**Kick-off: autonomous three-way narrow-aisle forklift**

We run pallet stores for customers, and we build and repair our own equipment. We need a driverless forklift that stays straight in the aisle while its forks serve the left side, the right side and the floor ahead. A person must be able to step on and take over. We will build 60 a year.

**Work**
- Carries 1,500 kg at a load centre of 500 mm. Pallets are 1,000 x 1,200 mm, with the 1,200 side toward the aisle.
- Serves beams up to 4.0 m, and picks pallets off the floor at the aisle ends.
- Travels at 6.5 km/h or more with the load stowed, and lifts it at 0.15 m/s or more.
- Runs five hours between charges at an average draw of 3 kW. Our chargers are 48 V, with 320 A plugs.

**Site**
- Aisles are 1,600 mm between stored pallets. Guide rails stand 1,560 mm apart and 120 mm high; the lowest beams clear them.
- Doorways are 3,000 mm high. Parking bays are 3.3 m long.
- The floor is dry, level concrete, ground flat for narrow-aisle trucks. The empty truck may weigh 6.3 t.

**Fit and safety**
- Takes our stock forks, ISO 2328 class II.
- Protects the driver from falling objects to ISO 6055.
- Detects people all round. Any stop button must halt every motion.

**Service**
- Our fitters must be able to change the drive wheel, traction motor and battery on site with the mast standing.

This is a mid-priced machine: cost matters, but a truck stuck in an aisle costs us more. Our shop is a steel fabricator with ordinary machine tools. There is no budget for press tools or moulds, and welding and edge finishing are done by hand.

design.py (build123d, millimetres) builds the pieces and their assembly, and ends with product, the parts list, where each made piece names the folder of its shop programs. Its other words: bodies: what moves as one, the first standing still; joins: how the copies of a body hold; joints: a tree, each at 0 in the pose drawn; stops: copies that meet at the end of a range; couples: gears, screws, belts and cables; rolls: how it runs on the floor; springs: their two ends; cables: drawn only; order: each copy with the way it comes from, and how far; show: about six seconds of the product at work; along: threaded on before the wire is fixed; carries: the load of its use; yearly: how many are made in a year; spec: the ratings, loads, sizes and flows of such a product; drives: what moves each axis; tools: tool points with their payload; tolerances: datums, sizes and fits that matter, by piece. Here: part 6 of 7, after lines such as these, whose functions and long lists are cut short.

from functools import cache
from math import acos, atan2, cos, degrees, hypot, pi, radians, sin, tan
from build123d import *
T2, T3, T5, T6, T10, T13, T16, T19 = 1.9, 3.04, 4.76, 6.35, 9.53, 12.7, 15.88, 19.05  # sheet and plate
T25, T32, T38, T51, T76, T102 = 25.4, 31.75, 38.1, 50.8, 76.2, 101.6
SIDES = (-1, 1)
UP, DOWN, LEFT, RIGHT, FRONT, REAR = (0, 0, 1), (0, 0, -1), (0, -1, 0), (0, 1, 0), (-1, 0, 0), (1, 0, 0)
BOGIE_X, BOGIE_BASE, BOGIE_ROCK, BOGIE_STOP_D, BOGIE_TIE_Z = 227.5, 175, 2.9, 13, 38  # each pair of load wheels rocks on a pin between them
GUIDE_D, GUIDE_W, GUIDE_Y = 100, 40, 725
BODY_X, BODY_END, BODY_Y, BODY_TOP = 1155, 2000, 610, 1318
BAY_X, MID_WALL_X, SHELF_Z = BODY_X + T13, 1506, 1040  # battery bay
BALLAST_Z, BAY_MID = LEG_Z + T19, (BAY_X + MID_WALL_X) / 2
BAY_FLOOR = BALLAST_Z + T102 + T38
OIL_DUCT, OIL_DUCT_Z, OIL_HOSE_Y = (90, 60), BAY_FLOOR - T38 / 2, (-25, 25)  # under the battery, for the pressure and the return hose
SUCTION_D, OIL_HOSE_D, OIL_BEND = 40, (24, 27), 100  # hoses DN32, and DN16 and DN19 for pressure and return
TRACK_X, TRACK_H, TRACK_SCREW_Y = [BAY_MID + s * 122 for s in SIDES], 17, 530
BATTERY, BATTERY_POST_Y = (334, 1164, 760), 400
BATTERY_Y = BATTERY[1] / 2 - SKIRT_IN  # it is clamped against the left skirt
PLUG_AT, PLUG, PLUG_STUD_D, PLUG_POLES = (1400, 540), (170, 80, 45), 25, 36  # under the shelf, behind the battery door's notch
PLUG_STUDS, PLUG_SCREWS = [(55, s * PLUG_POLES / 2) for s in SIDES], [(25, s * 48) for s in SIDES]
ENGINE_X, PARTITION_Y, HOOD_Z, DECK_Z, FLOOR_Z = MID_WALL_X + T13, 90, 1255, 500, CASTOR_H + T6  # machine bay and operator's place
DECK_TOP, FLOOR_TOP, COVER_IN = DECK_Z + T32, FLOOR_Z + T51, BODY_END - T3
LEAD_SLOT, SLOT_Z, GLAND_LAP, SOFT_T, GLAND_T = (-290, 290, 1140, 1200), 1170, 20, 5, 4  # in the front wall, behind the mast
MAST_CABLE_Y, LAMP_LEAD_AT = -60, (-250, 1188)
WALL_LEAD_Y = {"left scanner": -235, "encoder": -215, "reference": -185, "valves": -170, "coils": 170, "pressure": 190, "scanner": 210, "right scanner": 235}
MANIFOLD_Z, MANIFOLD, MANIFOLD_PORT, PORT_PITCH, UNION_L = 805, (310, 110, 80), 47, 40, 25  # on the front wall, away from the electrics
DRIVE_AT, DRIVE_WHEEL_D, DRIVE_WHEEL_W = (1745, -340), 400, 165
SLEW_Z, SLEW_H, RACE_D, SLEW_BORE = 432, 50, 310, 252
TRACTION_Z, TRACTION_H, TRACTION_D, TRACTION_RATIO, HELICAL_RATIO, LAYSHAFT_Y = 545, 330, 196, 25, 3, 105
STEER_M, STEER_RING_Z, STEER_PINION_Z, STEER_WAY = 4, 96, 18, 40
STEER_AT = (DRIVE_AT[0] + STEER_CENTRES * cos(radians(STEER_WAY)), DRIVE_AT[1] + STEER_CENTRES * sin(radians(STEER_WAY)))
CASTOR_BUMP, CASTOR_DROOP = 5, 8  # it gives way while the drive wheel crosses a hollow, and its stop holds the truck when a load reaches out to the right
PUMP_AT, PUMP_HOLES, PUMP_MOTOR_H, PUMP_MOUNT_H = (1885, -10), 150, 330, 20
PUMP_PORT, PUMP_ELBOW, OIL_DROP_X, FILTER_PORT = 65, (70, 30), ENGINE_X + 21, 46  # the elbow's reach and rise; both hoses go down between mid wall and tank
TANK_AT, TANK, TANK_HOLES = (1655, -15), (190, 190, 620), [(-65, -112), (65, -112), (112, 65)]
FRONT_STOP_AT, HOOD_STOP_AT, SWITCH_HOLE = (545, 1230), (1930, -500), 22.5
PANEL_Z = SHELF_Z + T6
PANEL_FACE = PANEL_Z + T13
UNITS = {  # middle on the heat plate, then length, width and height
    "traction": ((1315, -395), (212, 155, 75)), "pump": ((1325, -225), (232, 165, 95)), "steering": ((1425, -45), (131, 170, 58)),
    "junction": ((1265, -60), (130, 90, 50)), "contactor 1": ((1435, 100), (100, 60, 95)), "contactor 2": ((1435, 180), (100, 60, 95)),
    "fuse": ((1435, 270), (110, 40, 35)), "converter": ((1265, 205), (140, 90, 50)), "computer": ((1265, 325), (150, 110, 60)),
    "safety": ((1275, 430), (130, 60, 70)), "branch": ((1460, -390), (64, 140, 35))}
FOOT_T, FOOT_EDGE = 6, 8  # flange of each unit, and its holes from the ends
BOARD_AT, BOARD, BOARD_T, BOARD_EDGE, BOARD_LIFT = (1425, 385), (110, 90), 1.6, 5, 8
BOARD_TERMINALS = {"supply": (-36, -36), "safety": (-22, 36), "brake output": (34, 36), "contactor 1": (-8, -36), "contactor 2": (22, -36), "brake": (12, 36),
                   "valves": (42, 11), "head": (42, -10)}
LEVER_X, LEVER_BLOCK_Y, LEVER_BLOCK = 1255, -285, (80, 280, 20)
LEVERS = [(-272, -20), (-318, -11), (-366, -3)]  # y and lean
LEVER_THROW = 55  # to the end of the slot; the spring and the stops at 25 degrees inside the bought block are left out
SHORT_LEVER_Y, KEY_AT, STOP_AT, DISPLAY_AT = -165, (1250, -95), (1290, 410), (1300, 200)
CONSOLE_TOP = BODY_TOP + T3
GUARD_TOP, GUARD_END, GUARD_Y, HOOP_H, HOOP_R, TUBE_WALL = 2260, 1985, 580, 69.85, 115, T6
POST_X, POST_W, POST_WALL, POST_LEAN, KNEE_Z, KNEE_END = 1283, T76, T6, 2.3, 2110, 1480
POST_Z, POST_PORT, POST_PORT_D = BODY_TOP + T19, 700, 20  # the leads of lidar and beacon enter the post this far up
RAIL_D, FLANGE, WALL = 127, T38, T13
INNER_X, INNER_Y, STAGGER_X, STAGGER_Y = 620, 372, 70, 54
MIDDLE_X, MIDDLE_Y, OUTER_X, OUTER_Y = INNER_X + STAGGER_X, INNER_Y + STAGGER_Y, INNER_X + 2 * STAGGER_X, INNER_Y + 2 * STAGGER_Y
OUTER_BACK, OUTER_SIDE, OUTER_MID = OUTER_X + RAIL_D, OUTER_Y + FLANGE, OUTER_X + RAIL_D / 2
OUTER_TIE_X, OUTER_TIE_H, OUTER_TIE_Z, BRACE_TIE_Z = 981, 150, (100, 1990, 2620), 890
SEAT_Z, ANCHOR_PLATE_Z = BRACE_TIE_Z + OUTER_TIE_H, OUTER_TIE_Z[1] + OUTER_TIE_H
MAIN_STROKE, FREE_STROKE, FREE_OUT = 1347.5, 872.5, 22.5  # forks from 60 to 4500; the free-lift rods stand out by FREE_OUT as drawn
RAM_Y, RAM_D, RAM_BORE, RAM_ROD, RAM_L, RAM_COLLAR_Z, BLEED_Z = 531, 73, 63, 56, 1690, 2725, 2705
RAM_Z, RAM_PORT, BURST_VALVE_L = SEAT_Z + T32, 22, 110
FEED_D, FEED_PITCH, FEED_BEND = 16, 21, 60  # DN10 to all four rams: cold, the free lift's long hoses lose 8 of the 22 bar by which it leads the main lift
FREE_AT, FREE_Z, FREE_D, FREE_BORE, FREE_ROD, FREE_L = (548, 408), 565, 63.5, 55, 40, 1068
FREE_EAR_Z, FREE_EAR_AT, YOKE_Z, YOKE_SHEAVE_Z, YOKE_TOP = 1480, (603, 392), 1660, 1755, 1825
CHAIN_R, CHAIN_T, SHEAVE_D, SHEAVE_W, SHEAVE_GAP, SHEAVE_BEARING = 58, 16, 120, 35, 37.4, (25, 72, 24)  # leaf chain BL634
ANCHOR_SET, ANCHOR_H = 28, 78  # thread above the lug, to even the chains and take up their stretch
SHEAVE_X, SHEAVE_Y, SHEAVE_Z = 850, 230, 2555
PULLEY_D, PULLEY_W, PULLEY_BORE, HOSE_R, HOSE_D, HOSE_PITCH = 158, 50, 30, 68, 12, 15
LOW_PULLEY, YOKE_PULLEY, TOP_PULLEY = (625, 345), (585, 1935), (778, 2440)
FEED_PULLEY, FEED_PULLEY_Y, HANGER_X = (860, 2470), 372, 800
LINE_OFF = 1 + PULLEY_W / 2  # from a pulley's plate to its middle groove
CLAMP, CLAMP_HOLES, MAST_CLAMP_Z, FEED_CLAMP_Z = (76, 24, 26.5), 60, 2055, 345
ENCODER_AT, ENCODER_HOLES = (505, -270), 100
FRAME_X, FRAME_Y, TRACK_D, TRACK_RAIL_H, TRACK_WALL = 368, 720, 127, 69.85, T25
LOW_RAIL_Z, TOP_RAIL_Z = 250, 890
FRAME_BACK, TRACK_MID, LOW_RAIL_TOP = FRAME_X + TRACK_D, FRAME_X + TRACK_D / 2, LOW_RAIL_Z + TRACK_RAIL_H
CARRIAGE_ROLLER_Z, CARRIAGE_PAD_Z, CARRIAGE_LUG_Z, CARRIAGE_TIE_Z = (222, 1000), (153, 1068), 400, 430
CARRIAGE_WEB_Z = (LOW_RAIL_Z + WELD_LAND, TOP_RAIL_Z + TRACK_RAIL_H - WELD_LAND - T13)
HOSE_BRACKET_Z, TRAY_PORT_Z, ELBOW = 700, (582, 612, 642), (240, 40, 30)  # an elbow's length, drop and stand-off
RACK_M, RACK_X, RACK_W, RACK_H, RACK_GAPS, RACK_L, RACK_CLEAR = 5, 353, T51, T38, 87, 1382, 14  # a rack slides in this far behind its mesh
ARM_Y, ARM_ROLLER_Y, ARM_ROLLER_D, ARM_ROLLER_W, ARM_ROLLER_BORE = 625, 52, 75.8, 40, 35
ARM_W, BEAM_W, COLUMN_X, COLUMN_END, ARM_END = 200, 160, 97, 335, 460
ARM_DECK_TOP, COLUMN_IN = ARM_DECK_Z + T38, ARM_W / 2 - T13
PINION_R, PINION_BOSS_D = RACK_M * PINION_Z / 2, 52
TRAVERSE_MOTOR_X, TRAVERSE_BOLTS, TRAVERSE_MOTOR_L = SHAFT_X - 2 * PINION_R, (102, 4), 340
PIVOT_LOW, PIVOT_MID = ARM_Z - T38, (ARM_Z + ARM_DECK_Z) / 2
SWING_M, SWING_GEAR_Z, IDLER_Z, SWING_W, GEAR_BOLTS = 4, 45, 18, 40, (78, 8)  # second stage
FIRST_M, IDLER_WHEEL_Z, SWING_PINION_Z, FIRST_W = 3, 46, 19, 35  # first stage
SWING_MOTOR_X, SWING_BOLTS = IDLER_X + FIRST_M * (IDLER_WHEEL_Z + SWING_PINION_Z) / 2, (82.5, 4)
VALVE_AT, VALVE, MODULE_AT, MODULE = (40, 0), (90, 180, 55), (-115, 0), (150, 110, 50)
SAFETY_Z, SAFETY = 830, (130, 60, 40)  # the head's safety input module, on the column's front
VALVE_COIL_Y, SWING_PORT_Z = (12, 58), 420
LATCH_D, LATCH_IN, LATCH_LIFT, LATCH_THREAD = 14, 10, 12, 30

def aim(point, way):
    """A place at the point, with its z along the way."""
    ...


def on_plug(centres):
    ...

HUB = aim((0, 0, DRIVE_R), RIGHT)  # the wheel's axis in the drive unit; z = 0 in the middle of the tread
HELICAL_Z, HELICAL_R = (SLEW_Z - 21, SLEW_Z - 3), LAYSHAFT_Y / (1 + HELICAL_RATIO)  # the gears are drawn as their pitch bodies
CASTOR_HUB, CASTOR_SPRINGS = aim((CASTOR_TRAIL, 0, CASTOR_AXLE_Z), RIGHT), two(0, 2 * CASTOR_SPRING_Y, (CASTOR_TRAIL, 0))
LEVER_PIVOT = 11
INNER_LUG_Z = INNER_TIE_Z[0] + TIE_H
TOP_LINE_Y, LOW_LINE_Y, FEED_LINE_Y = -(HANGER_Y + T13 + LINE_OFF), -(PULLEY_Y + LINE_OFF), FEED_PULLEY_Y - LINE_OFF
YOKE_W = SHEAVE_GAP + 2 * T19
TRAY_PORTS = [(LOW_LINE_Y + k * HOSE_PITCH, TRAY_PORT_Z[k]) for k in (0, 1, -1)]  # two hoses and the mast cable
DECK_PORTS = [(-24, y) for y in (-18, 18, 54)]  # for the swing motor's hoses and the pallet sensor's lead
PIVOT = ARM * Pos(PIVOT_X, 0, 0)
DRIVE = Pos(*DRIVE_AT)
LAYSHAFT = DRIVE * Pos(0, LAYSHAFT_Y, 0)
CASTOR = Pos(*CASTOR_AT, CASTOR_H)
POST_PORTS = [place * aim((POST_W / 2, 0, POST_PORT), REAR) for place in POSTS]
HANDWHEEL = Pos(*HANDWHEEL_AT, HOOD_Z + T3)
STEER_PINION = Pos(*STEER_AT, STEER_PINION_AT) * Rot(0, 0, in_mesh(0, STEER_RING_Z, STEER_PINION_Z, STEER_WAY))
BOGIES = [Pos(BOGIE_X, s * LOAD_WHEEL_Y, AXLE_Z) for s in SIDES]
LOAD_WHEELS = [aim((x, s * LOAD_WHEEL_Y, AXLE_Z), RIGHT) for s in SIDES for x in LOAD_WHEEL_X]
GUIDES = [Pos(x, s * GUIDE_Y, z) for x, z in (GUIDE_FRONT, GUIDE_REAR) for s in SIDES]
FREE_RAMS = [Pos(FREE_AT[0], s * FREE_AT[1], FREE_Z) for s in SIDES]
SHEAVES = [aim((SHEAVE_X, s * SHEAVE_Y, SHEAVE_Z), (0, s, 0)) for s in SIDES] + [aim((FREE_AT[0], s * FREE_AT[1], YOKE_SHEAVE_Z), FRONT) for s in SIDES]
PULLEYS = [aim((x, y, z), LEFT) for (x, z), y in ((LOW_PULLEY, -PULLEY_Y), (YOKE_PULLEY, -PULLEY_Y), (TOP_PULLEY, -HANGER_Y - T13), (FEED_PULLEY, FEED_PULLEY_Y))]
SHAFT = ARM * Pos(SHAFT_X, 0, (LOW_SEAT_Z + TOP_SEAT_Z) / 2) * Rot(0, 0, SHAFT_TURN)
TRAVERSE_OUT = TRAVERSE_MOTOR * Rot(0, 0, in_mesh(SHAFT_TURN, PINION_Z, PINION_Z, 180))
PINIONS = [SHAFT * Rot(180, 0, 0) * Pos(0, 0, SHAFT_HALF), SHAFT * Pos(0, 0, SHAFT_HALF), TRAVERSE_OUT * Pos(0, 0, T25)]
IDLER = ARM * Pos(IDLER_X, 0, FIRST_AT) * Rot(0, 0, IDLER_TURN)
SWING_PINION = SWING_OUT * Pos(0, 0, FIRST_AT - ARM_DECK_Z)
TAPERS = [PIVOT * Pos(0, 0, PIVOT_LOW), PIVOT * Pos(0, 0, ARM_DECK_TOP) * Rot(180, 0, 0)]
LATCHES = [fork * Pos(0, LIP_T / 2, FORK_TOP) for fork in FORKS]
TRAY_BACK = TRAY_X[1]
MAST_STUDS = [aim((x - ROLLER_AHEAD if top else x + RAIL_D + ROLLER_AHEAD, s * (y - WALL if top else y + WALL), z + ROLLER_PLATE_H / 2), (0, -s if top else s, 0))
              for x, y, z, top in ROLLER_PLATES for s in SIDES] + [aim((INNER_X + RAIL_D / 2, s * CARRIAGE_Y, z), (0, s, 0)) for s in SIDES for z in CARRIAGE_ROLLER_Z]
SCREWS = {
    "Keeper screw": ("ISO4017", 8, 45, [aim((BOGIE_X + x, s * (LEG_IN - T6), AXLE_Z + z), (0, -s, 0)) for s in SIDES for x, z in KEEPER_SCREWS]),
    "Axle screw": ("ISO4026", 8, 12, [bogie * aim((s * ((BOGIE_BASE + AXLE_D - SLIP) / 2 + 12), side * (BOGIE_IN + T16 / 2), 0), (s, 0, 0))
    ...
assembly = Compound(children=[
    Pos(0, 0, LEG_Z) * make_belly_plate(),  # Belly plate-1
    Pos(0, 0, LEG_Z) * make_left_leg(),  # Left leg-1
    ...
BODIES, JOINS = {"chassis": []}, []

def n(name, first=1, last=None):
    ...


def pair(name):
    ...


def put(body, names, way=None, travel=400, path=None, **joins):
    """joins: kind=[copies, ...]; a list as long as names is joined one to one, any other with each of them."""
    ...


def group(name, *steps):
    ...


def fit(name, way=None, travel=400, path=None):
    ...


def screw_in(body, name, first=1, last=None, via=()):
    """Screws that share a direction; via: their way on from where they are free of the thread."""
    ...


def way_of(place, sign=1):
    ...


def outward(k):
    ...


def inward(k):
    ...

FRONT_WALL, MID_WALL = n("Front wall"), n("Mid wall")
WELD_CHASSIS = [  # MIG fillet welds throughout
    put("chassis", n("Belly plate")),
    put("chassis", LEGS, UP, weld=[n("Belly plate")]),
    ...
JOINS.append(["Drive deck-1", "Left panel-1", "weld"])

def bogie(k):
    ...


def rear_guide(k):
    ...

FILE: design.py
RUNNING_GEAR = [
    *bogie(1), *bogie(2),
    put("chassis", pair("Axle keeper"), UP, 120), screw_in("chassis", "Keeper screw", 1, 2), screw_in("chassis", "Keeper screw", 3, 4),
    *rear_guide(1), *rear_guide(2),
    *[put(["chassis", f"guide roller {k}"], n("Guide roller stud", k) + n("Guide roller", k), DOWN, 100) for k in range(1, 5)],
    put("chassis", n("Castor shim"), DOWN),
    put(["chassis", "castor", "castor", "castor", "castor axle", "castor wheel"],
        n("Castor plate") + n("Castor fork") + pair("Castor spring") + n("Castor axle") + n("Castor wheel"), DOWN), screw_in("chassis", "Castor screw"),
    group("drive unit",
          put(["drive unit", "traction rotor", "layshaft", "drive wheel"], n("Drive gearbox") + n("Gearbox input") + n("Gearbox layshaft") + n("Gearbox output")),
          put("drive wheel", n("Drive wheel"), LEFT), screw_in("drive wheel", "Wheel screw"),
          put(["drive unit", "chassis"], n("Slewing gear") + n("Slewing race"), UP, 200), screw_in("drive unit", "Slewing gear screw")),
    fit("drive unit", DOWN, 600), screw_in("chassis", "Slewing race screw"),
    group("traction motor", put(["drive unit", "traction rotor"], n("Traction motor") + n("Traction rotor")), put("traction rotor", n("Motor key", 3), REAR, 20)),
    fit("traction motor", UP, 900), screw_in("drive unit", "Traction motor screw"),
    put("drive unit", n("Traction brake"), UP, 500), screw_in("drive unit", "Brake screw"),
    put(["chassis", "steering pinion"], n("Steering motor") + n("Steering shaft"), UP, 950), screw_in("chassis", "Steering motor screw"),
    put("steering pinion", n("Motor key"), path=[[8 * v for v in Plane(STEER_PINION).x_dir], [0, 0, -60]]),
    put("steering pinion", n("Steering pinion"), DOWN, 60), put("steering pinion", n("Wide washer", 5), DOWN, 30), screw_in("steering pinion", "End screw", 5, 5),
    put("chassis", n("Wheel hatch"), REAR, 150), screw_in("chassis", "Wheel hatch screw"),
]

UNIT_PIECES = [f"{name}-1" for name in ("Traction controller", "Pump controller", "Steering controller", "Mast junction box", "Main fuse", "Converter",
                                        "Vehicle computer", "Safety controller", "Branch fuse block")] + pair("Main contactor")
MACHINERY = [
    put("chassis", n("Duct trim"), FRONT, 20, glue=[FRONT_WALL]), put("chassis", n("Duct trim", 2) + n("Edge trim"), REAR, 20, glue=[MID_WALL]),
    put("chassis", n("Battery plug"), path=[[0, 0, -30], [0, 150, 0]]), screw_in("chassis", "Plug screw", via=[[0, 0, -45], [0, 200, 0]]),
    put("chassis", n("Wall cover"), FRONT, 50), screw_in("chassis", "Wall cover screw"),
    put("chassis", n("Lift manifold"), FRONT, 200), screw_in("chassis", "Manifold screw"),
    put("chassis", n("Emergency stop button", 3), FRONT, 60), put("chassis", n("Switch nut", 4), path=[[45, 0, 0], [0, -120, 0], [0, 0, 200]]),
    put("chassis", n("Pump mount", 1, 4), UP, 850), put("chassis", n("Pump motor"), UP, 850), screw_in("chassis", "Pump motor screw"),
    put("chassis", n("Gear pump"), UP, 500), screw_in("chassis", "Pump screw"),
    put("chassis", n("Oil tank"), UP, 850), screw_in("chassis", "Tank screw"),
    put("chassis", n("Fan"), path=[[0, 2, 0], [120, 0, 0], [0, 60, 0], [0, 0, 400]]), screw_in("chassis", "Fan screw", via=[[0, 90, 0], [0, 0, 400]]),
    group("electrical panel", put("chassis", n("Heat plate")), put("chassis", UNIT_PIECES, UP, 200), screw_in("chassis", "Unit screw"),
          put("chassis", n("Board spacer", 1, 4), UP, 20), put("chassis", n("Interlock board"), UP, 200), screw_in("chassis", "Board screw")),
    fit("electrical panel", UP), screw_in("chassis", "Heat plate screw"),
    put("chassis", n("Floor mat"), UP, 1100, glue=[n("Floor plate")]), put("chassis", n("Presence pedal"), UP, 1100), screw_in("chassis", "Pedal screw"),
    put("chassis", n("Hose grommet"), FRONT, 50), put("chassis", n("Grommet spacer", 1, 6), FRONT, 50),
    put("chassis", n("Grommet frame"), FRONT, 50), screw_in("chassis", "Grommet screw"),
    put("chassis", n("Safety scanner"), REAR, 130), screw_in("chassis", "Scanner screw", 1, 2),
    put("chassis", n("Safety scanner", 2), UP, 200), screw_in("chassis", "Scanner screw", 3, 4),
    *[step for k in (1, 2) for step in (put("chassis", n("Safety scanner", 2 + k), outward(k), 130), screw_in("chassis", "Scanner screw", 3 + 2 * k, 4 + 2 * k))],
    put("chassis", n("Height reference switch"), FRONT, 50), screw_in("chassis", "Switch screw", 5, 6),
    put("chassis", n("Height encoder"), UP, 200), screw_in("chassis", "Encoder screw"),
    put("chassis", pair("Battery track"), path=[[0, 0, 2], [0, 1250, 0]]), screw_in("chassis", "Track screw", via=[[0, 0, 25], [0, 1250, 0]]),
]


def rail_pairs(body, inside, outside):
    """Two channels back to back on each side."""
    return [step for k in (0, 1) for step in (put(body, [inside[k]], UP, 3000) if k else put(body, [inside[k]]),
                                              put(body, [outside[k]], outward(k + 1), 100, weld=[[inside[k]]]))]


def roller_sets(body, first, channels, top):
    """The plates of two mast rollers; each has its stud welded in at the bench."""
    steps = []
    for side, k in enumerate((first, first + 1)):
        JOINS.extend([f"Roller plate-{k}", rail[side], "weld"] for rail in channels)
        steps += [group(f"roller plate {k}", put(body, n("Roller plate", k)), put(body, n("Mast stud", k), way_of(MAST_STUDS[k - 1]), 60, weld=[n("Roller plate", k)])),
                  fit(f"roller plate {k}", UP if top else DOWN, 200)]
    return steps


def guides(body, *numbers):
    """Rollers, and the thrust pad beside each."""
    return [step for k in numbers for way in [way_of(MAST_STUDS[k - 1])] for step in (
        put(body, n("Mast roller", k), way, 40, press=[[STUDS[k - 1]]]), put(body, n("Pad shim", k), way, 40), put(body, n("Thrust pad", k), way, 40),
        screw_in(body, "Pad screw", 2 * k - 1, 2 * k))]


INNER_RAILS, MIDDLE_RAILS = (pair("Carriage channel"), n("Mast channel", 1, 2)), (n("Mast channel", 3, 4), n("Mast channel", 5, 6))
OUTER_RAILS, STUDS = (pair("Outer track channel"), pair("Outer side channel")), n("Mast stud", 1, 8) + n("Carriage stud", 1, 4)
INNER_TIES, TIE_CHEEKS = n("Inner tie", 1, 3) + n("Inner top tie"), n("Tie cheek", 1, 4) + pair("Top tie cheek")
WELD_INNER = group(
    "inner section", *rail_pairs("inner mast", *INNER_RAILS), put("inner mast", INNER_TIES, REAR, 100, weld=[INNER_RAILS[0]]),
    *roller_sets("inner mast", 1, INNER_RAILS, False),
    put("inner mast", n("Centre post"), FRONT, 200, weld=[INNER_TIES]),
    put("inner mast", n("Inner top plate"), UP, 100, weld=[INNER_RAILS[0], n("Centre post"), n("Inner top tie")]),
    put("inner mast", pair("Inner chain lug"), REAR, 100, weld=[n("Inner tie")]),
    put("inner mast", pair("Ram foot"), FRONT, 100, weld=[INNER_RAILS[1]]), put("inner mast", pair("Ram gusset"), FRONT, 150, weld=[INNER_RAILS[1], pair("Ram foot")]),
    put("inner mast", pair("Ram lug"), FRONT, 150, weld=[INNER_RAILS[1]]),
    put("inner mast", n("Low pulley arm"), FRONT, 150, weld=[INNER_RAILS[1][:1]]), put("inner mast", n("Low pulley plate"), LEFT, 100, weld=[n("Low pulley arm")]),
    put("inner mast", n("Hose keeper"), LEFT, 100, weld=[n("Low pulley plate")]), put("inner mast", n("Clamp pad"), REAR, 50, weld=[n("Inner tie")]),
    *guides("inner mast", 1, 2), put("inner mast", n("Feed clamp", 2), REAR, 50), screw_in("inner mast", "Clamp screw", 7, 8))
WELD_MIDDLE = group(
    "middle section", *rail_pairs("middle mast", *MIDDLE_RAILS), put("middle mast", n("Middle tie", 1, 4), REAR, 100, weld=[MIDDLE_RAILS[0][:1], MIDDLE_RAILS[0][1:]]),
    *roller_sets("middle mast", 3, MIDDLE_RAILS, False), *roller_sets("middle mast", 5, MIDDLE_RAILS, True),
    put("middle mast", n("Middle tie", 5), REAR, 100, weld=[MIDDLE_RAILS[0]]), put("middle mast", n("Head bar"), REAR, 100, weld=[MIDDLE_RAILS[1]]),
    put("middle mast", n("Sheave lug", 1, 4) + n("Feed pulley lug"), REAR, 150, weld=[n("Middle tie", 5)]),
    *guides("middle mast", 3, 4, 5, 6))
WELD_OUTER = group(
    "outer section", *rail_pairs("chassis", *OUTER_RAILS),
    put("chassis", TIE_CHEEKS, REAR, 150, weld=[OUTER_RAILS[0] * 3, OUTER_RAILS[1] * 3]),
    put("chassis", n("Outer tie", 1, 3), REAR, 100, weld=[TIE_CHEEKS[0::2], TIE_CHEEKS[1::2]]),
    *roller_sets("chassis", 7, OUTER_RAILS, True),
    *[put("chassis", n(name, k), outward(k), 150, weld=[[OUTER_RAILS[1][k - 1]]])
      for name in ("Trunnion block", "Ram seat", "Brace cheek") for k in (1, 2)],
    put("chassis", n("Brace tie"), REAR, 100, weld=[pair("Brace cheek")]),
    put("chassis", n("Seat plate"), REAR, 200, weld=[n("Brace tie"), pair("Ram seat"), pair("Brace cheek")]),
    put("chassis", n("Anchor plate"), REAR, 200, weld=[n("Outer tie", 2), n("Tie cheek", 3, 4)]),
    put("chassis", n("Clamp bracket"), LEFT, 100, weld=[n("Tie cheek", 3)]),
    put("chassis", n("Outer top plate"), UP, 100, weld=[OUTER_RAILS[1]]),
    put("chassis", n("Lamp stalk"), REAR, 200, weld=[OUTER_RAILS[1][:1]]),
    *guides("chassis", 7, 8),
    *[step for k in (1, 2) for step in (
        group(f"ram collar {k}", put("chassis", n("Ram collar", k)), put("chassis", n("Collar stay", k), inward(k), 30, weld=[n("Ram collar", k)])),
        fit(f"ram collar {k}", outward(k), 150), screw_in("chassis", "Collar screw", 2 * k - 1, 2 * k))])
TRACKS, END_PLATES = n("Bottom rail") + n("Top rail"), n("Left end plate") + n("Right end plate")
WELD_CARRIAGE = group(
    "carriage", put("carriage", n("Bottom rail")), put("carriage", END_PLATES + pair("Upright"), UP, 100, weld=[n("Bottom rail")]),
    put("carriage", n("Top rail"), UP, 100, weld=[END_PLATES, pair("Upright")]),
    put("carriage", n("Hose tray"), FRONT, 150, weld=[END_PLATES, pair("Upright")]), put("carriage", n("Tray liner"), FRONT, 100, weld=[n("Hose tray")]),
    put("carriage", pair("Carriage side"), REAR, 100, weld=[TRACKS[:1], TRACKS[1:]]),
    *[put("carriage", n("Carriage web", k), REAR, 300, weld=[[rail], pair("Carriage side")]) for k, rail in enumerate(TRACKS, 1)],
    put("carriage", n("Carriage tie"), REAR, 300, weld=[pair("Carriage side")]), put("carriage", n("Slope plate"), UP, 200, weld=[pair("Carriage side")]),
    *[put("carriage", n(*piece), outward(k), 60, weld=[n("Carriage side", k)]) for k in (1, 2)
      for piece in (("Carriage chain lug", k), ("Carriage stud", 2 * k - 1, 2 * k))],
    put("carriage", n("Hose bracket"), REAR, 300, weld=[n("Hose tray")]),
    put("carriage", pair("Switch vane"), FRONT, 50, weld=[END_PLATES]),
    *guides("carriage", 9, 10, 11, 12),
    put("carriage", n("Tray grommet"), REAR, 20, snap=[n("Hose tray")]),
    put("carriage", pair("Hose elbow"), FRONT, 100), put("carriage", pair("Bulkhead nut"), REAR, 100),
    put("carriage", n("Hose clamp", 2), REAR, 200), screw_in("carriage", "Clamp screw", 5, 6))


def anchor(body, k, path=None):
    """The anchors of a pair of chains, each between two nuts."""
    return [step for j in (k, k + 1) for step in (group(f"anchor {j}", put(body, n("Chain anchor", j)), put(body, n("Anchor lock nut", j), DOWN, 80)),
                                                  fit(f"anchor {j}", UP, 70, path), put(body, n("Anchor nut", j), DOWN, 30))]


def sheave(body, k, way):
    """A chain sheave with its bearing, pinned between two lugs."""
    own = f"sheave {k}"
    JOINS.append([f"Sheave bearing outer ring-{k}", f"Chain sheave-{k}", "press"])
    return [group(own, put(own, n("Chain sheave", k)),
                  put([own, body], n("Sheave bearing outer ring", k) + n("Sheave bearing inner ring", k), way_of(SHEAVES[k - 1]), 50)), fit(own, way, 280),
            put(body, n("Sheave pin", k), way_of(SHEAVES[k - 1]), YOKE_W + 4),
            put(body, n("Wide washer", k), way_of(SHEAVES[k - 1], -1), 20), screw_in(body, "End screw", k, k)]


def pulley(body, k):
    own = f"pulley {k}"
    return [group(own, put(own, n("Feed pulley") if k == 4 else n("Hose pulley", k)), put(body, n("Pulley bush", k), LEFT, 70)),
            fit(own, REAR if k == 4 else LEFT, 250), screw_in(body, "Pulley screw", k, k)]


def free_lift(k):
    side = ("Left", "Right")[k - 1]
    body, cheeks = f"{side.lower()} yoke", n("Yoke cheek", 2 * k - 1, 2 * k)
    top = [put(body, n("Yoke cap"), UP, 50, weld=[cheeks])] if k == 2 else [
        put(body, n("Yoke pulley arm"), UP, 50, weld=[cheeks]), put(body, n("Yoke pulley plate"), UP, 50, weld=[n("Yoke pulley arm")])]
    return [group(f"{side.lower()} free lift", put(["inner mast", body], n(f"{side} free-lift ram") + n(f"{side} free-lift rod")),
                  group(body, put(body, n("Yoke base", k)), put(body, cheeks, UP, 50, weld=[n("Yoke base", k)]), *top), fit(body, UP, 50),
                  put(body, n("Yoke screw", k), UP, 200), *sheave(body, k + 2, inward(k))),
            fit(f"{side.lower()} free lift", path=[[0, 0, 20], [0, 300 * (2 * k - 3), 0]])]


MAST = [
    WELD_INNER, WELD_CARRIAGE, WELD_MIDDLE, WELD_OUTER,
    group("mast", fit("inner section"), *free_lift(1), *free_lift(2), screw_in("inner mast", "Ram screw"), fit("carriage", DOWN, 1100),
          *anchor("inner mast", 3), *anchor("inner mast", 5), *anchor("carriage", 7, [[0, 0, 700], [-400, 0, 0]]),
          fit("middle section", UP, 2850), fit("outer section", UP, 2850),
          *[put(["chassis", "middle mast"], n("Main ram", k) + n("Main ram rod", k), UP, 1850) for k in (1, 2)],
          put("chassis", pair("Hose-burst valve"), REAR, 200), put("chassis", pair("Bleed screw"), FRONT, 60),
          put("middle mast", n("Head plate"), UP, 60), screw_in("middle mast", "Head screw"),
          *sheave("middle mast", 1, REAR), *sheave("middle mast", 2, REAR), *anchor("chassis", 1),
          put("middle mast", n("Pulley hanger"), LEFT, 60), screw_in("middle mast", "Hanger screw"),
          *pulley("inner mast", 1), *pulley("left yoke", 2), *pulley("middle mast", 3), *pulley("middle mast", 4),
          put("chassis", n("Hose clamp") + n("Feed clamp"), FRONT, 30), screw_in("chassis", "Clamp screw", 1, 4),
          put("chassis", n("Work lamp") + n("Lamp lens"), UP, 40)),
    fit("mast", UP, 1400), *[put("chassis", n("Trunnion shim", k), path=[[0, 0, 120], [0, 300 * (2 * k - 3), 0]]) for k in (1, 2)],
    *[step for k in (1, 2) for step in (put("chassis", n("Trunnion pin", k), outward(k), 100), screw_in("chassis", "Trunnion screw", k, k))],
    screw_in("chassis", "Brace screw", 1, 2, [[0, -200, 0]]), screw_in("chassis", "Brace screw", 3, 4, [[0, 200, 0]]),
]
JOINS += [["Work lamp-1", "Lamp stalk-1", "clamp"], ["Lamp lens-1", "Work lamp-1", "glue"]]


def keyed(body, name, k, place, axial):
    """A key goes into its shaft from the side."""
    return put(body, n(name, k), path=[[10 * v for v in Plane(place).x_dir], [0, 0, axial]])


def traverse_pinion(body, k, pinion):
    path = [[0, 0, -200]] if k == 1 else [[0, 0, 48], [-110, 0, 0], [0, 0, 200]] if k == 2 else [[0, 0, 200]]
    return [put(body, pinion, path=path), put(body, n("End washer", k), path=path), screw_in(body, "Pinion screw", k, k)]


FLOOR, DECK, BEAMS, COLUMNS = n("Arm floor"), n("Arm deck"), n("Beam side") + n("Right beam side"), pair("Column side")
PIVOT_STACK = ("Bearing sealing ring", "Pivot bearing cone", "Seal sleeve", "Pivot shim")  # from each end of the pivot shaft inward
HEAD = [
    group("arm",  # the pivot's seats are bored in line once the deck is on, before the column is welded on
          put("arm", FLOOR), put("arm", BEAMS, UP, weld=[FLOOR]), put("arm", n("Beam bulkhead"), UP, weld=[FLOOR, BEAMS]),
          put("arm", n("Seal boss"), UP, 50, weld=[FLOOR]), put("arm", DECK, UP, 100, weld=[BEAMS, n("Beam bulkhead")]),
          put("arm", n("Seal boss", 2), FRONT, 200, weld=[DECK]),

          put("arm", n("Column front"), UP, 800, weld=[FLOOR, BEAMS, DECK]), put("arm", COLUMNS, UP, 800, weld=[FLOOR, n("Column front")]),
          put("arm", n("Lower bearing plate") + n("Upper bearing plate"), REAR, 300, weld=[COLUMNS[:1], COLUMNS[1:], n("Column front")]),
          put("arm", n("Column top"), UP, 50, weld=[COLUMNS, n("Column front")]),
          put("arm", n("Swing buffer"), LEFT, 30), put("arm", n("Column trim"), FRONT, 20, glue=[n("Column front")]),
          put("arm", n("Arm stud", 1, 2), UP, 60, weld=[FLOOR]), put("arm", n("Arm stud", 3, 4), DOWN, 60, weld=[n("Column top")]),
          put("arm", n("Arm roller", 1, 2), UP, 40, press=[n("Arm stud", 1, 2)]), put("arm", n("Arm roller", 3, 4), DOWN, 40, press=[n("Arm stud", 3, 4)]),
          *[step for k in (1, 2) for step in (put("arm", n("Traverse proximity switch", k), REAR, 120), screw_in("arm", "Switch screw", 2 * k - 1, 2 * k))],
          put(["arm", "traverse motor pinion"], n("Traverse motor") + n("Traverse motor shaft"), path=[[0, 0, -73], [350, 0, 0]]),
          screw_in("arm", "Traverse motor screw"),
          put("traverse shaft", n("Traverse shaft"), UP, 700),
          *[put(["arm", "traverse shaft"], n("Shaft bearing outer ring", k) + n("Shaft bearing inner ring", k), path=path)
            for k, path in ((1, [[0, 0, -200]]), (2, [[0, 0, 71], [-110, 0, 0], [0, 0, 200]]))],
          *traverse_pinion("traverse shaft", 1, n("Traverse pinion")), *traverse_pinion("traverse shaft", 2, n("Traverse pinion", 2)),
          keyed("traverse motor pinion", "Pinion key", 1, PINIONS[2], 48), *traverse_pinion("traverse motor pinion", 3, n("Motor pinion")),
          put(["arm", "swing pinion"], n("Swing motor") + n("Swing motor shaft"), DOWN, 460), screw_in("arm", "Swing motor screw"),
          put("arm", n("Beam cover"), RIGHT, 40), screw_in("arm", "Beam cover screw"),
          *[put("arm", n(name, k), way_of(TAPERS[k - 1], -1), 60, press=[seat]) for k in (1, 2)
            for name, seat in (("Pivot seal", n("Seal boss", k)), ("Pivot bearing cup", (FLOOR, DECK)[k - 1]))],
          group("carrier", put("carrier", n("Fork carrier")), put("carrier", pair("Pivot lug"), RIGHT, 100), screw_in("carrier", "Carrier screw"),
                put("carrier", n("Middle sleeve"), RIGHT, 200)),
          fit("carrier", LEFT),
          group("pivot", put("carrier", n("Pivot shaft")), *[put("carrier", n(name, 2), DOWN, 450) for name in PIVOT_STACK], put("carrier", n("Pivot key"), LEFT, 40)),
          fit("pivot", UP, 450), *[put("carrier", n(name), DOWN, 120) for name in reversed(PIVOT_STACK)], put("carrier", n("Pivot lock nut"), DOWN, 40),
          put("arm", n("Idler pin"), UP, 150, press=[DECK]), put("arm", n("Thrust ring"), UP, 150),
          group("idler", put("idler", n("Idler pinion")), put("idler", n("Idler bush"), DOWN, 50, press=[n("Idler pinion")]),
                put("idler", n("Idler bush", 2), UP, 50, press=[n("Idler pinion")]),
                put("idler", n("Idler key"), tuple(Plane(IDLER).x_dir), 30), put("idler", n("Idler wheel"), DOWN, 50, press=[n("Idler pinion")])),
          fit("idler", UP, 150), put("arm", n("Idler spacer"), UP, 50),
          keyed("swing pinion", "Motor key", 2, SWING_PINION, 60), put("swing pinion", n("Swing pinion"), UP, 100),
          put("swing pinion", n("Wide washer", 6), UP, 30), screw_in("swing pinion", "End screw", 6, 6),
          put("carrier", n("Swing gear"), UP, 100), screw_in("carrier", "Swing gear screw"),
          put("carrier", pair("Swing gear pin"), UP, 70, press=[n("Swing gear"), n("Pivot shaft")]),
          put("arm", pair("Bridge post"), UP, 100), put("arm", n("Gear bridge"), UP, 50), screw_in("arm", "Bridge screw"),
          put(["arm", "carrier"], n("Swing encoder") + n("Swing encoder shaft"), UP, 60), screw_in("arm", "Sensor screw"),
          put("arm", n("Swing valve block") + n("Head controller"), UP, 420), screw_in("arm", "Head unit screw", 1, 8),
          put("arm", n("Head safety module"), FRONT, 100), screw_in("arm", "Head unit screw", 9, 10),
          put("arm", n("Swing buffer", 2), RIGHT, 30), put("arm", n("Cable gland"), DOWN, 30), put("arm", pair("Lid spacer"), UP, 50),
          group("arm cover", put("arm", n("Cover side")), put("arm", n("Cover top"), UP, weld=[n("Cover side")])), fit("arm cover", UP, 450),
          screw_in("arm", "Arm cover screw", 1, 2), screw_in("arm", "Arm cover screw", 3, 4), screw_in("arm", "Arm cover screw", 5, 8)),
    fit("arm", RIGHT, 400), put("carriage", pair("Rack"), path=[[RACK_CLEAR, 0, 0], [0, 2 * FRAME_Y, 0]]),
    *[step for first, last, y, z in ((8, 8, -200, 5), (1, 7, -20, 5), (9, 9, -200, -5), (10, 16, -20, -5)) for via in [[[0, y, 0], [-200, 0, 0]]]
      for step in (put("carriage", n("Rack washer", first, last), path=[[0, 0, z], *via]), screw_in("carriage", "Rack screw", first, last, via))],
    *[put("carriage", n("Rack pin", 4 * k - 3, 4 * k), path=[[0, 0, z], [0, -50, 0], [-200, 0, 0]], press=[n("Rack", k), [TRACKS[k - 1]]]) for k, z in ((1, 62), (2, -62))],
    put("carriage", n("Track strip"), RIGHT, 2 * FRAME_Y), screw_in("carriage", "Strip screw", via=[[150, 0, 0]]),
    group("load roller", put("arm", n("Load bracket")), put("arm", n("Load stud"), REAR, 30, weld=[n("Load bracket")]),
          put("arm", n("Load roller"), REAR, 40, press=[n("Load stud")]), put("arm", n("Roller washer"), REAR, 20), screw_in("arm", "Roller screw")),
    fit("load roller", path=[[150, 0, 0], [0, 200, 0]]), screw_in("arm", "Load bracket screw", via=[[120, 0, 0], [0, 250, 0]]),
    *[step for k in (1, 2) for step in (group(f"end stop {k}", put("carriage", n("End stop", k)),
                                              put("carriage", n("Stop pad", k), inward(k), 30, glue=[n("End stop", k)])),
                                        fit(f"end stop {k}", outward(k), 40), screw_in("carriage", "Stop screw", 2 * k - 1, 2 * k))],
    put("carrier", n("Fork", 2), FRONT, 700), put("carrier", n("Fork"), FRONT, 400), screw_in("carrier", "Fork stop screw"),
    *[put(["carrier", f"latch {k}"], n("Fork latch", k) + n("Fork latch pin", k), UP, 60) for k in (1, 2)],
    put("carrier", n("Pallet sensor"), DOWN, 40), screw_in("carrier", "Pallet sensor screw"),
]
JOINS += [["Swing encoder shaft-1", "Pivot shaft-1", "glue"], ["Shaft bearing outer ring-2", "Upper bearing plate-1", "press"]]
JOINS += [[inner, "Traverse shaft-1", "press"] for inner in pair("Shaft bearing inner ring")]

COVERS = [
    put("chassis", n("Battery"), RIGHT, 1250, rests=[pair("Battery track")]),
    put("chassis", n("Battery retainer"), RIGHT, 60), screw_in("chassis", "Retainer screw"),
    *[step for k in (1, 2) for step in (group(f"battery clamp {k}", put("chassis", n("Battery clamp screw", k)), put("chassis", n("Clamp lock nut", k), LEFT, 45)),
                                        fit(f"battery clamp {k}", RIGHT, 40))],
    put("chassis", n("Battery door"), RIGHT, 60), screw_in("chassis", "Battery door screw"),
    put("chassis", n("Rear door"), REAR, 200), screw_in("chassis", "Rear door screw"),
    group("hood", put("chassis", n("Hood")), put(["chassis", "handwheel"], n("Steering sensor") + n("Handwheel"), UP, 80), screw_in("chassis", "Handwheel screw"),
          put("chassis", n("Emergency stop button", 2), UP, 80), put("chassis", n("Switch nut", 3), DOWN, 60)),
    fit("hood", UP, 200), screw_in("chassis", "Hood screw"),
    group("console", put("chassis", n("Console")), put("chassis", n("Control nut", 1, 6) + pair("Hatch nut"), DOWN, 20, press=[n("Console")]),
          put(["chassis", "lever 1", "lever 2", "lever 3", "lever 4"], n("Lever block") + n("Hand lever", 1, 3) + n("Travel lever"), UP, 50),
          put("chassis", n("Display") + n("Key switch") + n("Emergency stop button"), UP, 80), screw_in("chassis", "Control screw"),
          put("chassis", pair("Switch nut"), DOWN, 60)),
    fit("console", UP, 200), screw_in("chassis", "Console screw"), put("chassis", n("Fuse hatch"), UP, 50), put("chassis", pair("Thumb screw"), UP, 20),
    group("guard", put("chassis", n("Guard hoop")), put("chassis", pair("Guard knee"), FRONT, 50, weld=[n("Guard hoop")]),
          put("chassis", n("Guard slat"), UP, 100, weld=[pair("Guard knee")]), put("chassis", n("Guard slat", 2, 3), UP, 100, weld=[n("Guard hoop")]),
          put("chassis", n("Roof tab", 1, 8), UP, 100, weld=[n("Guard slat", 3) * 4 + n("Guard hoop") * 4]),
          put("chassis", n("Lidar plate"), UP, 100, weld=[n("Guard slat", 1, 2)]),
          put("chassis", pair("Guard post"), DOWN, 100, weld=[pair("Guard knee")]), put("chassis", pair("Post foot"), DOWN, 100, weld=[pair("Guard post")]),
          put("chassis", pair("Post strip"), REAR, 100, weld=[pair("Guard post"), pair("Post foot")]),
          put("chassis", n("Warning beacon"), DOWN, 50), put("chassis", n("Switch nut", 5), UP, 30),
          put("chassis", pair("Post grommet"), way_of(POST_PORTS[0]), 20, snap=[pair("Guard post")]),
          put("chassis", n("Navigation lidar"), UP, 50), screw_in("chassis", "Lidar screw")),
    fit("guard", UP, 300), screw_in("chassis", "Post screw"),
]
ORDER = [*WELD_CHASSIS, *RUNNING_GEAR, *MACHINERY, *MAST, *HEAD, *COVERS]


# ---------------------------------------------------------------- joints
def hinge(name, on, moves, place, axis=None, **more):
    return {"name": name, "type": "hinge", "on": on, "moves": moves, "at": list(place.position), "axis": axis or way_of(place), **more}


def slide(name, on, moves, at, axis, travel, out=0, **more):
    return {"name": name, "type": "slide", "on": on, "moves": moves, "at": list(at), "axis": axis, "range": [-out, travel - out], **more}


JOINTS = [
    hinge("steering", "chassis", "drive unit", DRIVE * Pos(0, 0, SLEW_Z + 31), range=[-90, 90]),
    hinge("traction", "drive unit", "drive wheel", DRIVE * HUB),
    hinge("traction rotor", "drive unit", "traction rotor", DRIVE * Pos(0, 0, TRACTION_Z)),
    hinge("layshaft", "drive unit", "layshaft", LAYSHAFT * Pos(0, 0, HELICAL_Z[0])),
    hinge("steering pinion", "chassis", "steering pinion", STEER_PINION),
    hinge("castor swivel", "chassis", "castor", CASTOR * Pos(0, 0, -30)),
    slide("castor axle", "castor", "castor axle", (CASTOR * CASTOR_HUB).position, UP, CASTOR_DROOP + CASTOR_BUMP, CASTOR_DROOP),
    hinge("castor wheel", "castor axle", "castor wheel", CASTOR * CASTOR_HUB),
    *[hinge(f"{side} bogie", "chassis", f"{side} bogie", place, RIGHT, range=[-BOGIE_ROCK, BOGIE_ROCK]) for side, place in zip(("left", "right"), BOGIES)],
    *[hinge(f"load wheel {k}", "left bogie" if k <= 2 else "right bogie", f"load wheel {k}", place) for k, place in enumerate(LOAD_WHEELS, 1)],
    *[hinge(f"guide roller {k}", "chassis", f"guide roller {k}", place * Pos(0, 0, -GUIDE_W / 2)) for k, place in enumerate(GUIDES, 1)],
    slide("main lift", "chassis", "middle mast", (OUTER_MID, 0, RAM_Z), UP, MAIN_STROKE),
    slide("inner mast", "middle mast", "inner mast", (MIDDLE_X, 0, RAM_Z), UP, MAIN_STROKE),
    slide("free lift", "inner mast", "left yoke", FREE_RAMS[0].position, UP, FREE_STROKE, FREE_OUT),
    slide("right free lift", "inner mast", "right yoke", FREE_RAMS[1].position, UP, FREE_STROKE, FREE_OUT),
    slide("carriage", "inner mast", "carriage", (INNER_X + RAIL_D / 2, 0, CARRIAGE_ROLLER_Z[0]), UP, 2 * FREE_STROKE, 2 * FREE_OUT),
    slide("traverse", "carriage", "arm", (TRACK_MID, ARM_Y, TOP_RAIL_Z), LEFT, 2 * ARM_Y),
    hinge("traverse shaft", "arm", "traverse shaft", SHAFT),
    hinge("traverse motor pinion", "arm", "traverse motor pinion", TRAVERSE_OUT),
    hinge("swing", "arm", "carrier", PIVOT * Pos(0, 0, PIVOT_MID), DOWN, range=[0, 180]),
    # With its latch lifted, each fork is pushed along the carrier by hand to another notch; here both stay in the notches at FORK_X
    *[slide(f"latch {k}", "carrier", f"latch {k}", place.position, UP, LATCH_LIFT, holds_by=n("Fork latch", k) + n("Fork latch pin", k))
      for k, place in enumerate(LATCHES, 1)],
    hinge("idler", "arm", "idler", IDLER),
    hinge("swing pinion", "arm", "swing pinion", SWING_PINION),
    *[hinge(f"sheave {k}", on, f"sheave {k}", place) for k, (on, place) in enumerate(zip(("middle mast", "middle mast", "left yoke", "right yoke"), SHEAVES), 1)],
    *[hinge(f"pulley {k}", on, f"pulley {k}", place * Pos(0, 0, LINE_OFF)) for k,
      (on, place) in enumerate(zip(("inner mast", "left yoke", "middle mast", "middle mast"), PULLEYS), 1)],
    hinge("handwheel", "chassis", "handwheel", HANDWHEEL, holds_by=["Steering sensor-1", "Handwheel-1"]),
    *[hinge(f"lever {k}", "chassis", f"lever {k}", aim((LEVER_X, y, CONSOLE_TOP + LEVER_PIVOT), RIGHT), holds_by=["Lever block-1", lever],
            range=[-LEVER_THROW - lean, LEVER_THROW - lean])
      for k, ((y, lean), lever) in enumerate(zip([*LEVERS, (SHORT_LEVER_Y, 0)], n("Hand lever", 1, 3) + n("Travel lever")), 1)],
]
COUPLES = [
    {"follows": "layshaft", "drive": "traction", "ratio": TRACTION_RATIO / HELICAL_RATIO, "between": ["Gearbox layshaft-1", "Gearbox output-1"], "unit": True},
    {"follows": "traction rotor", "drive": "layshaft", "ratio": -HELICAL_RATIO, "between": ["Gearbox input-1", "Gearbox layshaft-1"], "unit": True},
    {"follows": "steering pinion", "drive": "steering", "ratio": -STEER_RING_Z / STEER_PINION_Z, "between": ["Steering pinion-1", "Slewing gear-1"]},
    {"follows": "inner mast", "drive": "main lift", "ratio": 1, "cable": True},
    {"follows": "carriage", "drive": "free lift", "ratio": 2, "cable": True},
    {"follows": "right free lift", "drive": "carriage", "ratio": 0.5, "cable": True},  # it lifts as the left one does, on the same oil, and its chain keeps it in step
    {"follows": "traverse shaft", "drive": "traverse", "ratio": degrees(1 / PINION_R), "between": ["Traverse pinion-2", "Rack-2"]},
    {"follows": "traverse motor pinion", "drive": "traverse shaft", "ratio": -1, "between": ["Motor pinion-1", "Traverse pinion-2"]},
    {"follows": "idler", "drive": "swing", "ratio": SWING_GEAR_Z / IDLER_Z, "between": ["Idler pinion-1", "Swing gear-1"]},
    {"follows": "swing pinion", "drive": "idler", "ratio": -IDLER_WHEEL_Z / SWING_PINION_Z, "between": ["Swing pinion-1", "Idler wheel-1"]},
]


# ---------------------------------------------------------------- chains, hoses and cables
HOSE, RED, LEAD_GREY = "black rubber", "#a8231b plastic", "#5a5d61 plastic"


def run(d, finish, *way, bend=None):
    """A line through rounded corners; a name says on which body the corners after it lie, a fourth number is a corner's radius."""
    corners, body = [], "chassis"
    for item in way:
        if isinstance(item, str):
            body = item
        else:
            corners.append((body, Vector(*tuple(item)[:3]), (*item, bend or 3.1 * d)[3]))
    ways = [(b[1] - a[1]).normalized() for a, b in zip(corners, corners[1:])]
    points = [(*corners[0][:2], ways[0])]
    for (body, at, radius), before, after in zip(corners[1:], ways, ways[1:]):
        reach = radius * tan(radians(before.get_angle(after)) / 2)
        points += [(body, at - before * reach, before), (body, at + after * reach, after)]
    points.append((*corners[-1][:2], ways[-1]))
    points = [points[0]] + [b for a, b in zip(points, points[1:]) if (b[1] - a[1]).length > 0.5]
    return {"d": d, "finish": finish, "through": [[body, [round(v, 2) for v in at], [round(v, 4) for v in way]] for body, at, way in points]}


def over(centre, across, up=1):
    """The corners of half a turn round a sheave, which begins on the side across; up = -1 goes under it."""
    centre, across = Vector(centre), Vector(across)
    rise = Vector(0, 0, up * across.length)
    return [centre + across - rise, (*(centre + across + rise), across.length), (*(centre - across + rise), across.length), centre - across - rise]


def socket(name, end, aside=0, row=0):
    """The top of a unit's front (-1) or rear (1) socket."""
    (x, y), size = UNITS[name]
    return x + end * (size[0] / 2 - 32) + 6 * row, y + aside, PANEL_FACE + size[2] + 12


def post(name, k):
    """A motor controller's posts U, V, W, minus and plus."""
    (x, y), size = UNITS[name]
    return x + size[0] / 2 - 35, y + (size[1] - 35) * (k / 4 - 0.5), PANEL_FACE + size[2] + 14


def signal(name, aside=0):
    (x, y), size = UNITS[name]
    return x + 39 - size[0] / 2, y + aside, PANEL_FACE + size[2] + 14


def branch(k):
    """The branch fuse block's terminals, from -2 to 2."""
    (x, y), size = UNITS["branch"]
    return x, y + 26 * k, PANEL_FACE + size[2] + 12


def terminal(name):
    (x, y), (dx, dy) = BOARD_AT, BOARD_TERMINALS[name]
    return x + dx, y + dy, PANEL_FACE + BOARD_LIFT + BOARD_T + 10


def safety_socket(s, aside=0, up=0):
    """The last two corners of a lead into the left or right socket of the head's safety module."""
    face, y = COLUMN_X - SAFETY[2] - 12, ARM_Y + s * (SAFETY[0] / 2 - 32) + aside
    return [(face - 30 - up, y, SAFETY_Z + up), (face, y, SAFETY_Z + up)]


def outlet(k):
    """The manifold's six upper unions, from the left."""
    return HOSE_X, PORT_PITCH * (k - 2.5), MANIFOLD_Z + MANIFOLD[1] / 2 + UNION_L


def hop(start, z, *rest):
    """Up or down from start to the level z, through the corners (x, y) between, and on to the end."""
    return [start, *[(*p[:2], z) for p in (start, *rest)], rest[-1]]


def head_line(k, start, z):
    """One of the three lines that run to the left at the level z, and over the mast's pulleys to the hose tray."""
    off, x = k * HOSE_PITCH, OUTER_TIE_X + 9
    top, low, hidden = TOP_LINE_Y + off, LOW_LINE_Y + off, TOP_LINE_Y + off + 250
    return [(HOSE_X, start, z), (HOSE_X, hidden, z), (x, hidden, z), (x, hidden, MAST_CLAMP_Z - 340), (TOP_PULLEY[0] + HOSE_R, top, MAST_CLAMP_Z - 90),
            "middle mast", *over((TOP_PULLEY[0], top, TOP_PULLEY[1]), (HOSE_R, 0, 0)), "inner mast", *over((LOW_PULLEY[0], low, LOW_PULLEY[1]), (HOSE_R, 0, 0), -1),
            "left yoke", *over((YOKE_PULLEY[0], low, YOKE_PULLEY[1]), (HOSE_R, 0, 0)), "carriage", (YOKE_PULLEY[0] - HOSE_R, *TRAY_PORTS[k])]


def tray_loop(x, high):
    """The loop in the tray, and the way into the arm's column."""
    y, r = ARM_Y + 80, (high - LOOP_Z) / 2
    return [(x, TRAY_PORTS[0][0] + ELBOW[0] + 200, LOOP_Z), "arm", (x, y, LOOP_Z, r), (x, y, high, r), (x, LOOP_Y, high)]


def feed_line(s):
    """From the manifold over the feed pulley and under the carriage to one free-lift ram."""
    y, front, z, x = FEED_LINE_Y + s * FEED_PITCH / 2, FEED_PULLEY[0] - HOSE_R, 160 + 10 * s, FREE_AT[0] + 22 - 22 * s
    port, start, level = (FREE_AT[0], s * (FREE_AT[1] + FREE_D / 2 + 14), FREE_Z + 20), outlet(3 + (s > 0)), LINE_Z[s < 0]
    inboard, side = y - 84 + 6 * s, port[1] + (FEED_BEND + 2) * s
    return run(FEED_D, HOSE, start, (*start[:2], level), (HOSE_X, y, level), (FEED_PULLEY[0] + HOSE_R, y, level),
               (FEED_PULLEY[0] + HOSE_R, y, ANCHOR_PLATE_Z), "middle mast", *over((FEED_PULLEY[0], y, FEED_PULLEY[1]), (HOSE_R, 0, 0)),
               "inner mast", (front, y, FEED_CLAMP_Z - 45), (front, inboard, z), (x, inboard, z), (x, side, z), (port[0], side, port[2]), port, bend=FEED_BEND)


def oil_line(k, z, *start):
    """The pressure or the return hose: from the level z in the machine bay, down and under the battery, to the manifold."""
    x, y = OIL_DROP_X + 33, OIL_HOSE_Y[k]
    return run(OIL_HOSE_D[k], HOSE, *start, (OIL_DROP_X, y, z), (OIL_DROP_X, y, DECK_Z - 30), (x, y, DECK_Z - 170), (x, y, OIL_DUCT_Z), (HOSE_X, y, OIL_DUCT_Z),
               (HOSE_X, y, MANIFOLD_Z - MANIFOLD[1] / 2 - UNION_L), bend=OIL_BEND)


def battery_lead(s, colour):
    """It lies in a loop on the cells, so that the battery's half of the plug can be drawn off and brought out through the door's notch."""
    off, z = s * PLUG_POLES / 2, SHELF_Z - PLUG[2] / 2
    front, back, y, turn = BAY_X + 44 - off, BAY_MID + off, PLUG_AT[1] + off, -off
    return run(14, colour, (PLUG_AT[0] - PLUG[0] / 2, y, z), (front, y, z), (front, turn, BATTERY_POST_Z + 20), (back, turn, BATTERY_POST_Z + 20),
               (back, BATTERY_Y + BATTERY_POST_Y - 60, BATTERY_POST_Z), (back, BATTERY_Y + BATTERY_POST_Y - 9, BATTERY_POST_Z))


def wall_lead(name, start, z, down, *rest):
    """Through the front wall's grommet, and down behind the mast."""
    y = WALL_LEAD_Y[name]
    return run(6, LEAD_GREY, *hop(start, z, (RISER_X - 12, y, SLOT_Z)), (LEAD_X, y, SLOT_Z), (LEAD_X, y, down), *rest)


def guard_lead(d, start, aside, *rest):
    """Up the guard's right post."""
    y = GUARD_Y + aside
    return run(d, LEAD_GREY, *hop(start, 1255, (POST_X, y - 4, POST_Z)), (POST_X + 22, y, POST_PORT_Z), (POST_X + 100, y, POST_PORT_Z), *rest)


HOSE_X, LEAD_X, RISER_X, LINE_Z, COIL_X = BODY_X - MANIFOLD_PORT, BODY_X - 22, BAY_X + 30, (1118, 1138), BODY_X - MANIFOLD[2] - 35
PORT_Z, BATTERY_POST_Z, BELLY_LEAD_Z = DECK_TOP + PUMP_MOUNT_H + PUMP_MOTOR_H + PUMP_PORT, BAY_FLOOR + TRACK_H + BATTERY[2] - 35, BALLAST_Z + 20
MINUS_STUD, PLUS_STUD = [(*at, PANEL_Z + 20) for at in on_plug(PLUG_STUDS)]
LOOP_Y, LOOP_Z, KEY_Z = ARM_Y - 67, TRAY_PORT_Z[0] - ELBOW[1], CONSOLE_TOP - 40
TANK_TOP, BRAKE_TOP, DUCT = DECK_TOP + TANK[2], TRACTION_Z + TRACTION_H + 70, (ENGINE_X + 8, PARTITION_Y - 12)
LOOP_X, VALVE_X, HEAD_SOCKET_Z = TRAY_BACK - T6 - ELBOW[2], [VALVE_AT[0] + s * (VALVE[0] / 2 - 2 * FOOT_EDGE) for s in SIDES], ARM_DECK_TOP + MODULE[2] + 12
HEAD_SOCKET_X, POST_PORT_Z = [MODULE_AT[0] + s * (MODULE[0] / 2 - 32) for s in SIDES], POST_PORTS[1].position.Z
CHAINS = [
    *[run(CHAIN_T, "blackened steel", (SHEAVE_X + CHAIN_R, s * SHEAVE_Y, ANCHOR_PLATE_Z + T32 + ANCHOR_H), "middle mast",
          *over((SHEAVE_X, s * SHEAVE_Y, SHEAVE_Z), (CHAIN_R, 0, 0)),
          "inner mast", (SHEAVE_X - CHAIN_R, s * SHEAVE_Y, INNER_LUG_Z + T32 + ANCHOR_H)) for s in SIDES],
    *[run(CHAIN_T, "blackened steel", "inner mast", (FREE_AT[0], s * (FREE_AT[1] + CHAIN_R), FREE_EAR_Z + T32 + ANCHOR_H), yoke,
          *over((FREE_AT[0], s * FREE_AT[1], YOKE_SHEAVE_Z), (0, s * CHAIN_R, 0)),
          "carriage", (FREE_AT[0], s * (FREE_AT[1] - CHAIN_R), CARRIAGE_LUG_Z + T32 + ANCHOR_H)) for s, yoke in zip(SIDES, ("left yoke", "right yoke"))],
    run(1.5, "steel", (*ENCODER_AT, BALLAST_Z + 110), "carriage", (*ENCODER_AT, CARRIAGE_WEB_Z[0]))]  # the height encoder's wire
HOSES = [
    run(SUCTION_D, HOSE, (TANK_AT[0] + TANK[0] / 2, PUMP_AT[1], PORT_Z), (PUMP_AT[0] - 52, PUMP_AT[1], PORT_Z)),
    oil_line(0, HOOD_Z - 25, *[(PUMP_AT[0] + PUMP_ELBOW[0], PUMP_AT[1], z) for z in (PORT_Z + PUMP_ELBOW[1], HOOD_Z - 25)]), oil_line(1, TANK_TOP),
    *[run(FEED_D, HOSE, outlet(k), *[(*at, RAM_Z + RAM_PORT) for at in (outlet(k)[:2], (HOSE_X, s * RAM_Y), (OUTER_MID + RAM_D / 2 + BURST_VALVE_L, s * RAM_Y))],
          bend=FEED_BEND) for s, k in zip(SIDES, (0, 5))],
    *[feed_line(s) for s in SIDES],
    *[run(HOSE_D, HOSE, outlet(k + 1), *head_line(k, outlet(k + 1)[1], LINE_Z[k]), (TRAY_BACK - T6 + 22, *TRAY_PORTS[k])) for k in (0, 1)],
    *[run(HOSE_D, HOSE, "carriage", *[(LOOP_X, y + ELBOW[0] + on, z - ELBOW[1]) for on in (0, 40)], *tray_loop(x, high),
          *[(VALVE_AT[0] + port, LOOP_Y, at) for at in (high, ARM_DECK_TOP + VALVE[2])])
      for (y, z), x, high, port in zip(TRAY_PORTS, (LOOP_X, LOOP_X + 17), (706, 722), (18, -18))],
    *[run(10, HOSE, "arm", (VALVE_X[0], ARM_Y + y, 645), (x, ARM_Y + y, 645), (x, ARM_Y + y, SWING_PORT_Z),
          (SWING_MOTOR_X + 52, ARM_Y + y, SWING_PORT_Z)) for x, y in DECK_PORTS[:2]]]

POWER = [
    *[battery_lead(s, colour) for s, colour in zip(SIDES, (HOSE, RED))],
    run(12, RED, *hop(PLUS_STUD, 1165, (1490, 480), (1490, 340), socket("fuse", 1))), run(12, RED, *hop(socket("fuse", -1), 1208, socket("contactor 2", -1))),
    run(12, RED, *hop(socket("contactor 2", 1), 1208, socket("contactor 1", 1))),
    run(12, RED, *hop(socket("contactor 1", -1), 1250, post("pump", 4))), run(12, RED, *hop(post("pump", 4), 1268, (1370, -240), post("traction", 4))),
    run(12, HOSE, *hop(MINUS_STUD, 1280, (1385, 100), post("pump", 3))), run(12, HOSE, *hop(post("pump", 3), 1250, (1360, -280), post("traction", 3))),
    *[run(12, HOSE, post("traction", k), (*post("traction", k)[:2], 1195), (ENGINE_X + 60, post("traction", k)[1], 1195),
          (DRIVE_AT[0] - 36, DRIVE_AT[1] + 14 * (k - 1), 1195),
          "drive unit", (DRIVE_AT[0] - 36, DRIVE_AT[1] + 14 * (k - 1), 1030), (DRIVE_AT[0] - 113, DRIVE_AT[1] + 25 * (k - 1), 950),
          (DRIVE_AT[0] - 113, DRIVE_AT[1] + 25 * (k - 1), TRACTION_Z + TRACTION_H - 30)) for k in range(3)],
    *[run(12, HOSE, *hop(post("pump", k), 1215, (PUMP_AT[0] + 20 * (1 - k), post("pump", k)[1]), (PUMP_AT[0] + 20 * (1 - k), PUMP_AT[1] - 106, PORT_Z - 85)))
      for k in range(3)],
    run(8, RED, *hop(post("traction", 4), 1178, branch(0))), run(8, HOSE, *hop(post("traction", 3), 1176, branch(-1))),
    run(8, HOSE, *hop(branch(1), 1166, (1485, -310), (1480, -110), socket("steering", -1))),
    run(10, HOSE, *hop(socket("steering", 1), 1175, (ENGINE_X + 30, UNITS["steering"][0][1]), (*STEER_AT, DECK_TOP + 330))),
    run(6, RED, *hop(socket("fuse", -1, 11), 1180, socket("converter", 1))), run(6, HOSE, *hop((MINUS_STUD[0] - 9, *MINUS_STUD[1:]), 1145, (1352, 400), (1352, 230), socket("converter", 1, 10))),
    run(10, HOSE, *hop(branch(2), 1234, (1330, -130), socket("junction", 1))),
    run(HOSE_D, HOSE, *hop(socket("junction", -1), SLOT_Z, (RISER_X - 20, MAST_CABLE_Y, SLOT_Z))[:-1], *head_line(-1, MAST_CABLE_Y, SLOT_Z), (LOOP_X - 17, *TRAY_PORTS[2]),
        (LOOP_X - 17, TRAY_PORTS[2][0] + 75, TRAY_PORT_Z[2] - 20), *tray_loop(LOOP_X - 17, 686), (COLUMN_X + 78, LOOP_Y, 686), (COLUMN_X + 18, ARM_Y - 45, 686),
        (VALVE_AT[0], ARM_Y - 45, 712), *[(HEAD_SOCKET_X[1], ARM_Y - 8, z) for z in (712, HEAD_SOCKET_Z)]),
    run(10, HOSE, "arm", *hop((HEAD_SOCKET_X[1], ARM_Y + 8, HEAD_SOCKET_Z), 730, (-15, ARM_Y - 20), (25, ARM_Y - 20, 0))[:-1],
        *[(x, ARM_Y - 20, 680) for x in (COLUMN_X - 12, TRAVERSE_MOTOR_X - 75)])]
SIGNALS = [
    *[run(6, LEAD_GREY, *hop(*way)) for way in (
        (socket("converter", -1, 10), 1160, socket("computer", -1, -8)), (socket("computer", -1, 8), 1168, socket("safety", -1, -8)),
        (socket("converter", -1), 1150, (1345, 265), terminal("supply")),
        (socket("computer", 1, 12), 1168, socket("safety", 1, -12)), (socket("computer", 1, -12), 1176, (1345, 240), (1345, 0), socket("steering", -1, 10)),
        (socket("steering", -1, -10), 1200, (1340, -170), signal("pump", 20)), (socket("computer", 1, -6), 1192, (1320, 120), socket("junction", 1, 11)),
        (signal("pump", -20), 1195, signal("traction", 20)), (socket("safety", 1), 1172, terminal("safety")),
        (terminal("contactor 1"), 1225, (1372, 290), (1372, 130), socket("contactor 1", -1, 11)),
        (terminal("contactor 2"), 1190, (1484, 290), socket("contactor 2", 1, 11)),
        (terminal("brake output"), 1240, (1330, 300), (1330, 0), (RISER_X, -250), signal("traction", -20)),
        (socket("computer", 1), 1230, (*DISPLAY_AT, CONSOLE_TOP)), (signal("traction", 10), 1280, (LEVER_X, LEVER_BLOCK_Y + 70, CONSOLE_TOP)),
        (socket("converter", 1, -10), 1246, (KEY_AT[0] + 6, KEY_AT[1], KEY_Z)), (socket("safety", -1, -12), 1256, (KEY_AT[0] - 4, KEY_AT[1] + 5, KEY_Z)),
        (signal("pump", 27), 1240, (KEY_AT[0] - 4, KEY_AT[1] - 5, KEY_Z)),
        (socket("safety", 1, 12), 1230, (*STOP_AT, CONSOLE_TOP - 45)),
        (terminal("head"), 1204, (1430, 40), socket("junction", 1, -11)), (socket("safety", 1, -12, -1), 1180, (1270, 120), socket("junction", 1, 5, -1)),
        (socket("safety", 1, -6, 1), 1174, (1380, 330), (1380, 20), (1420, -105), (ENGINE_X + 60, -105), (STEER_AT[0] - 20, STEER_AT[1], DECK_TOP + 330)),
        (socket("safety", 1, 6), 1188, (1362, 380), (1362, 0), (1400, -70), (ENGINE_X + 60, -70), (1800, -70), (*HOOD_STOP_AT, HOOD_Z + T3 - 45)),
        (signal("pump"), 1195, (1350, -145), (ENGINE_X + 60, -160), (PUMP_AT[0] - 110, -150), (PUMP_AT[0] - 38, PUMP_AT[1] - 100, PORT_Z - 85)))],
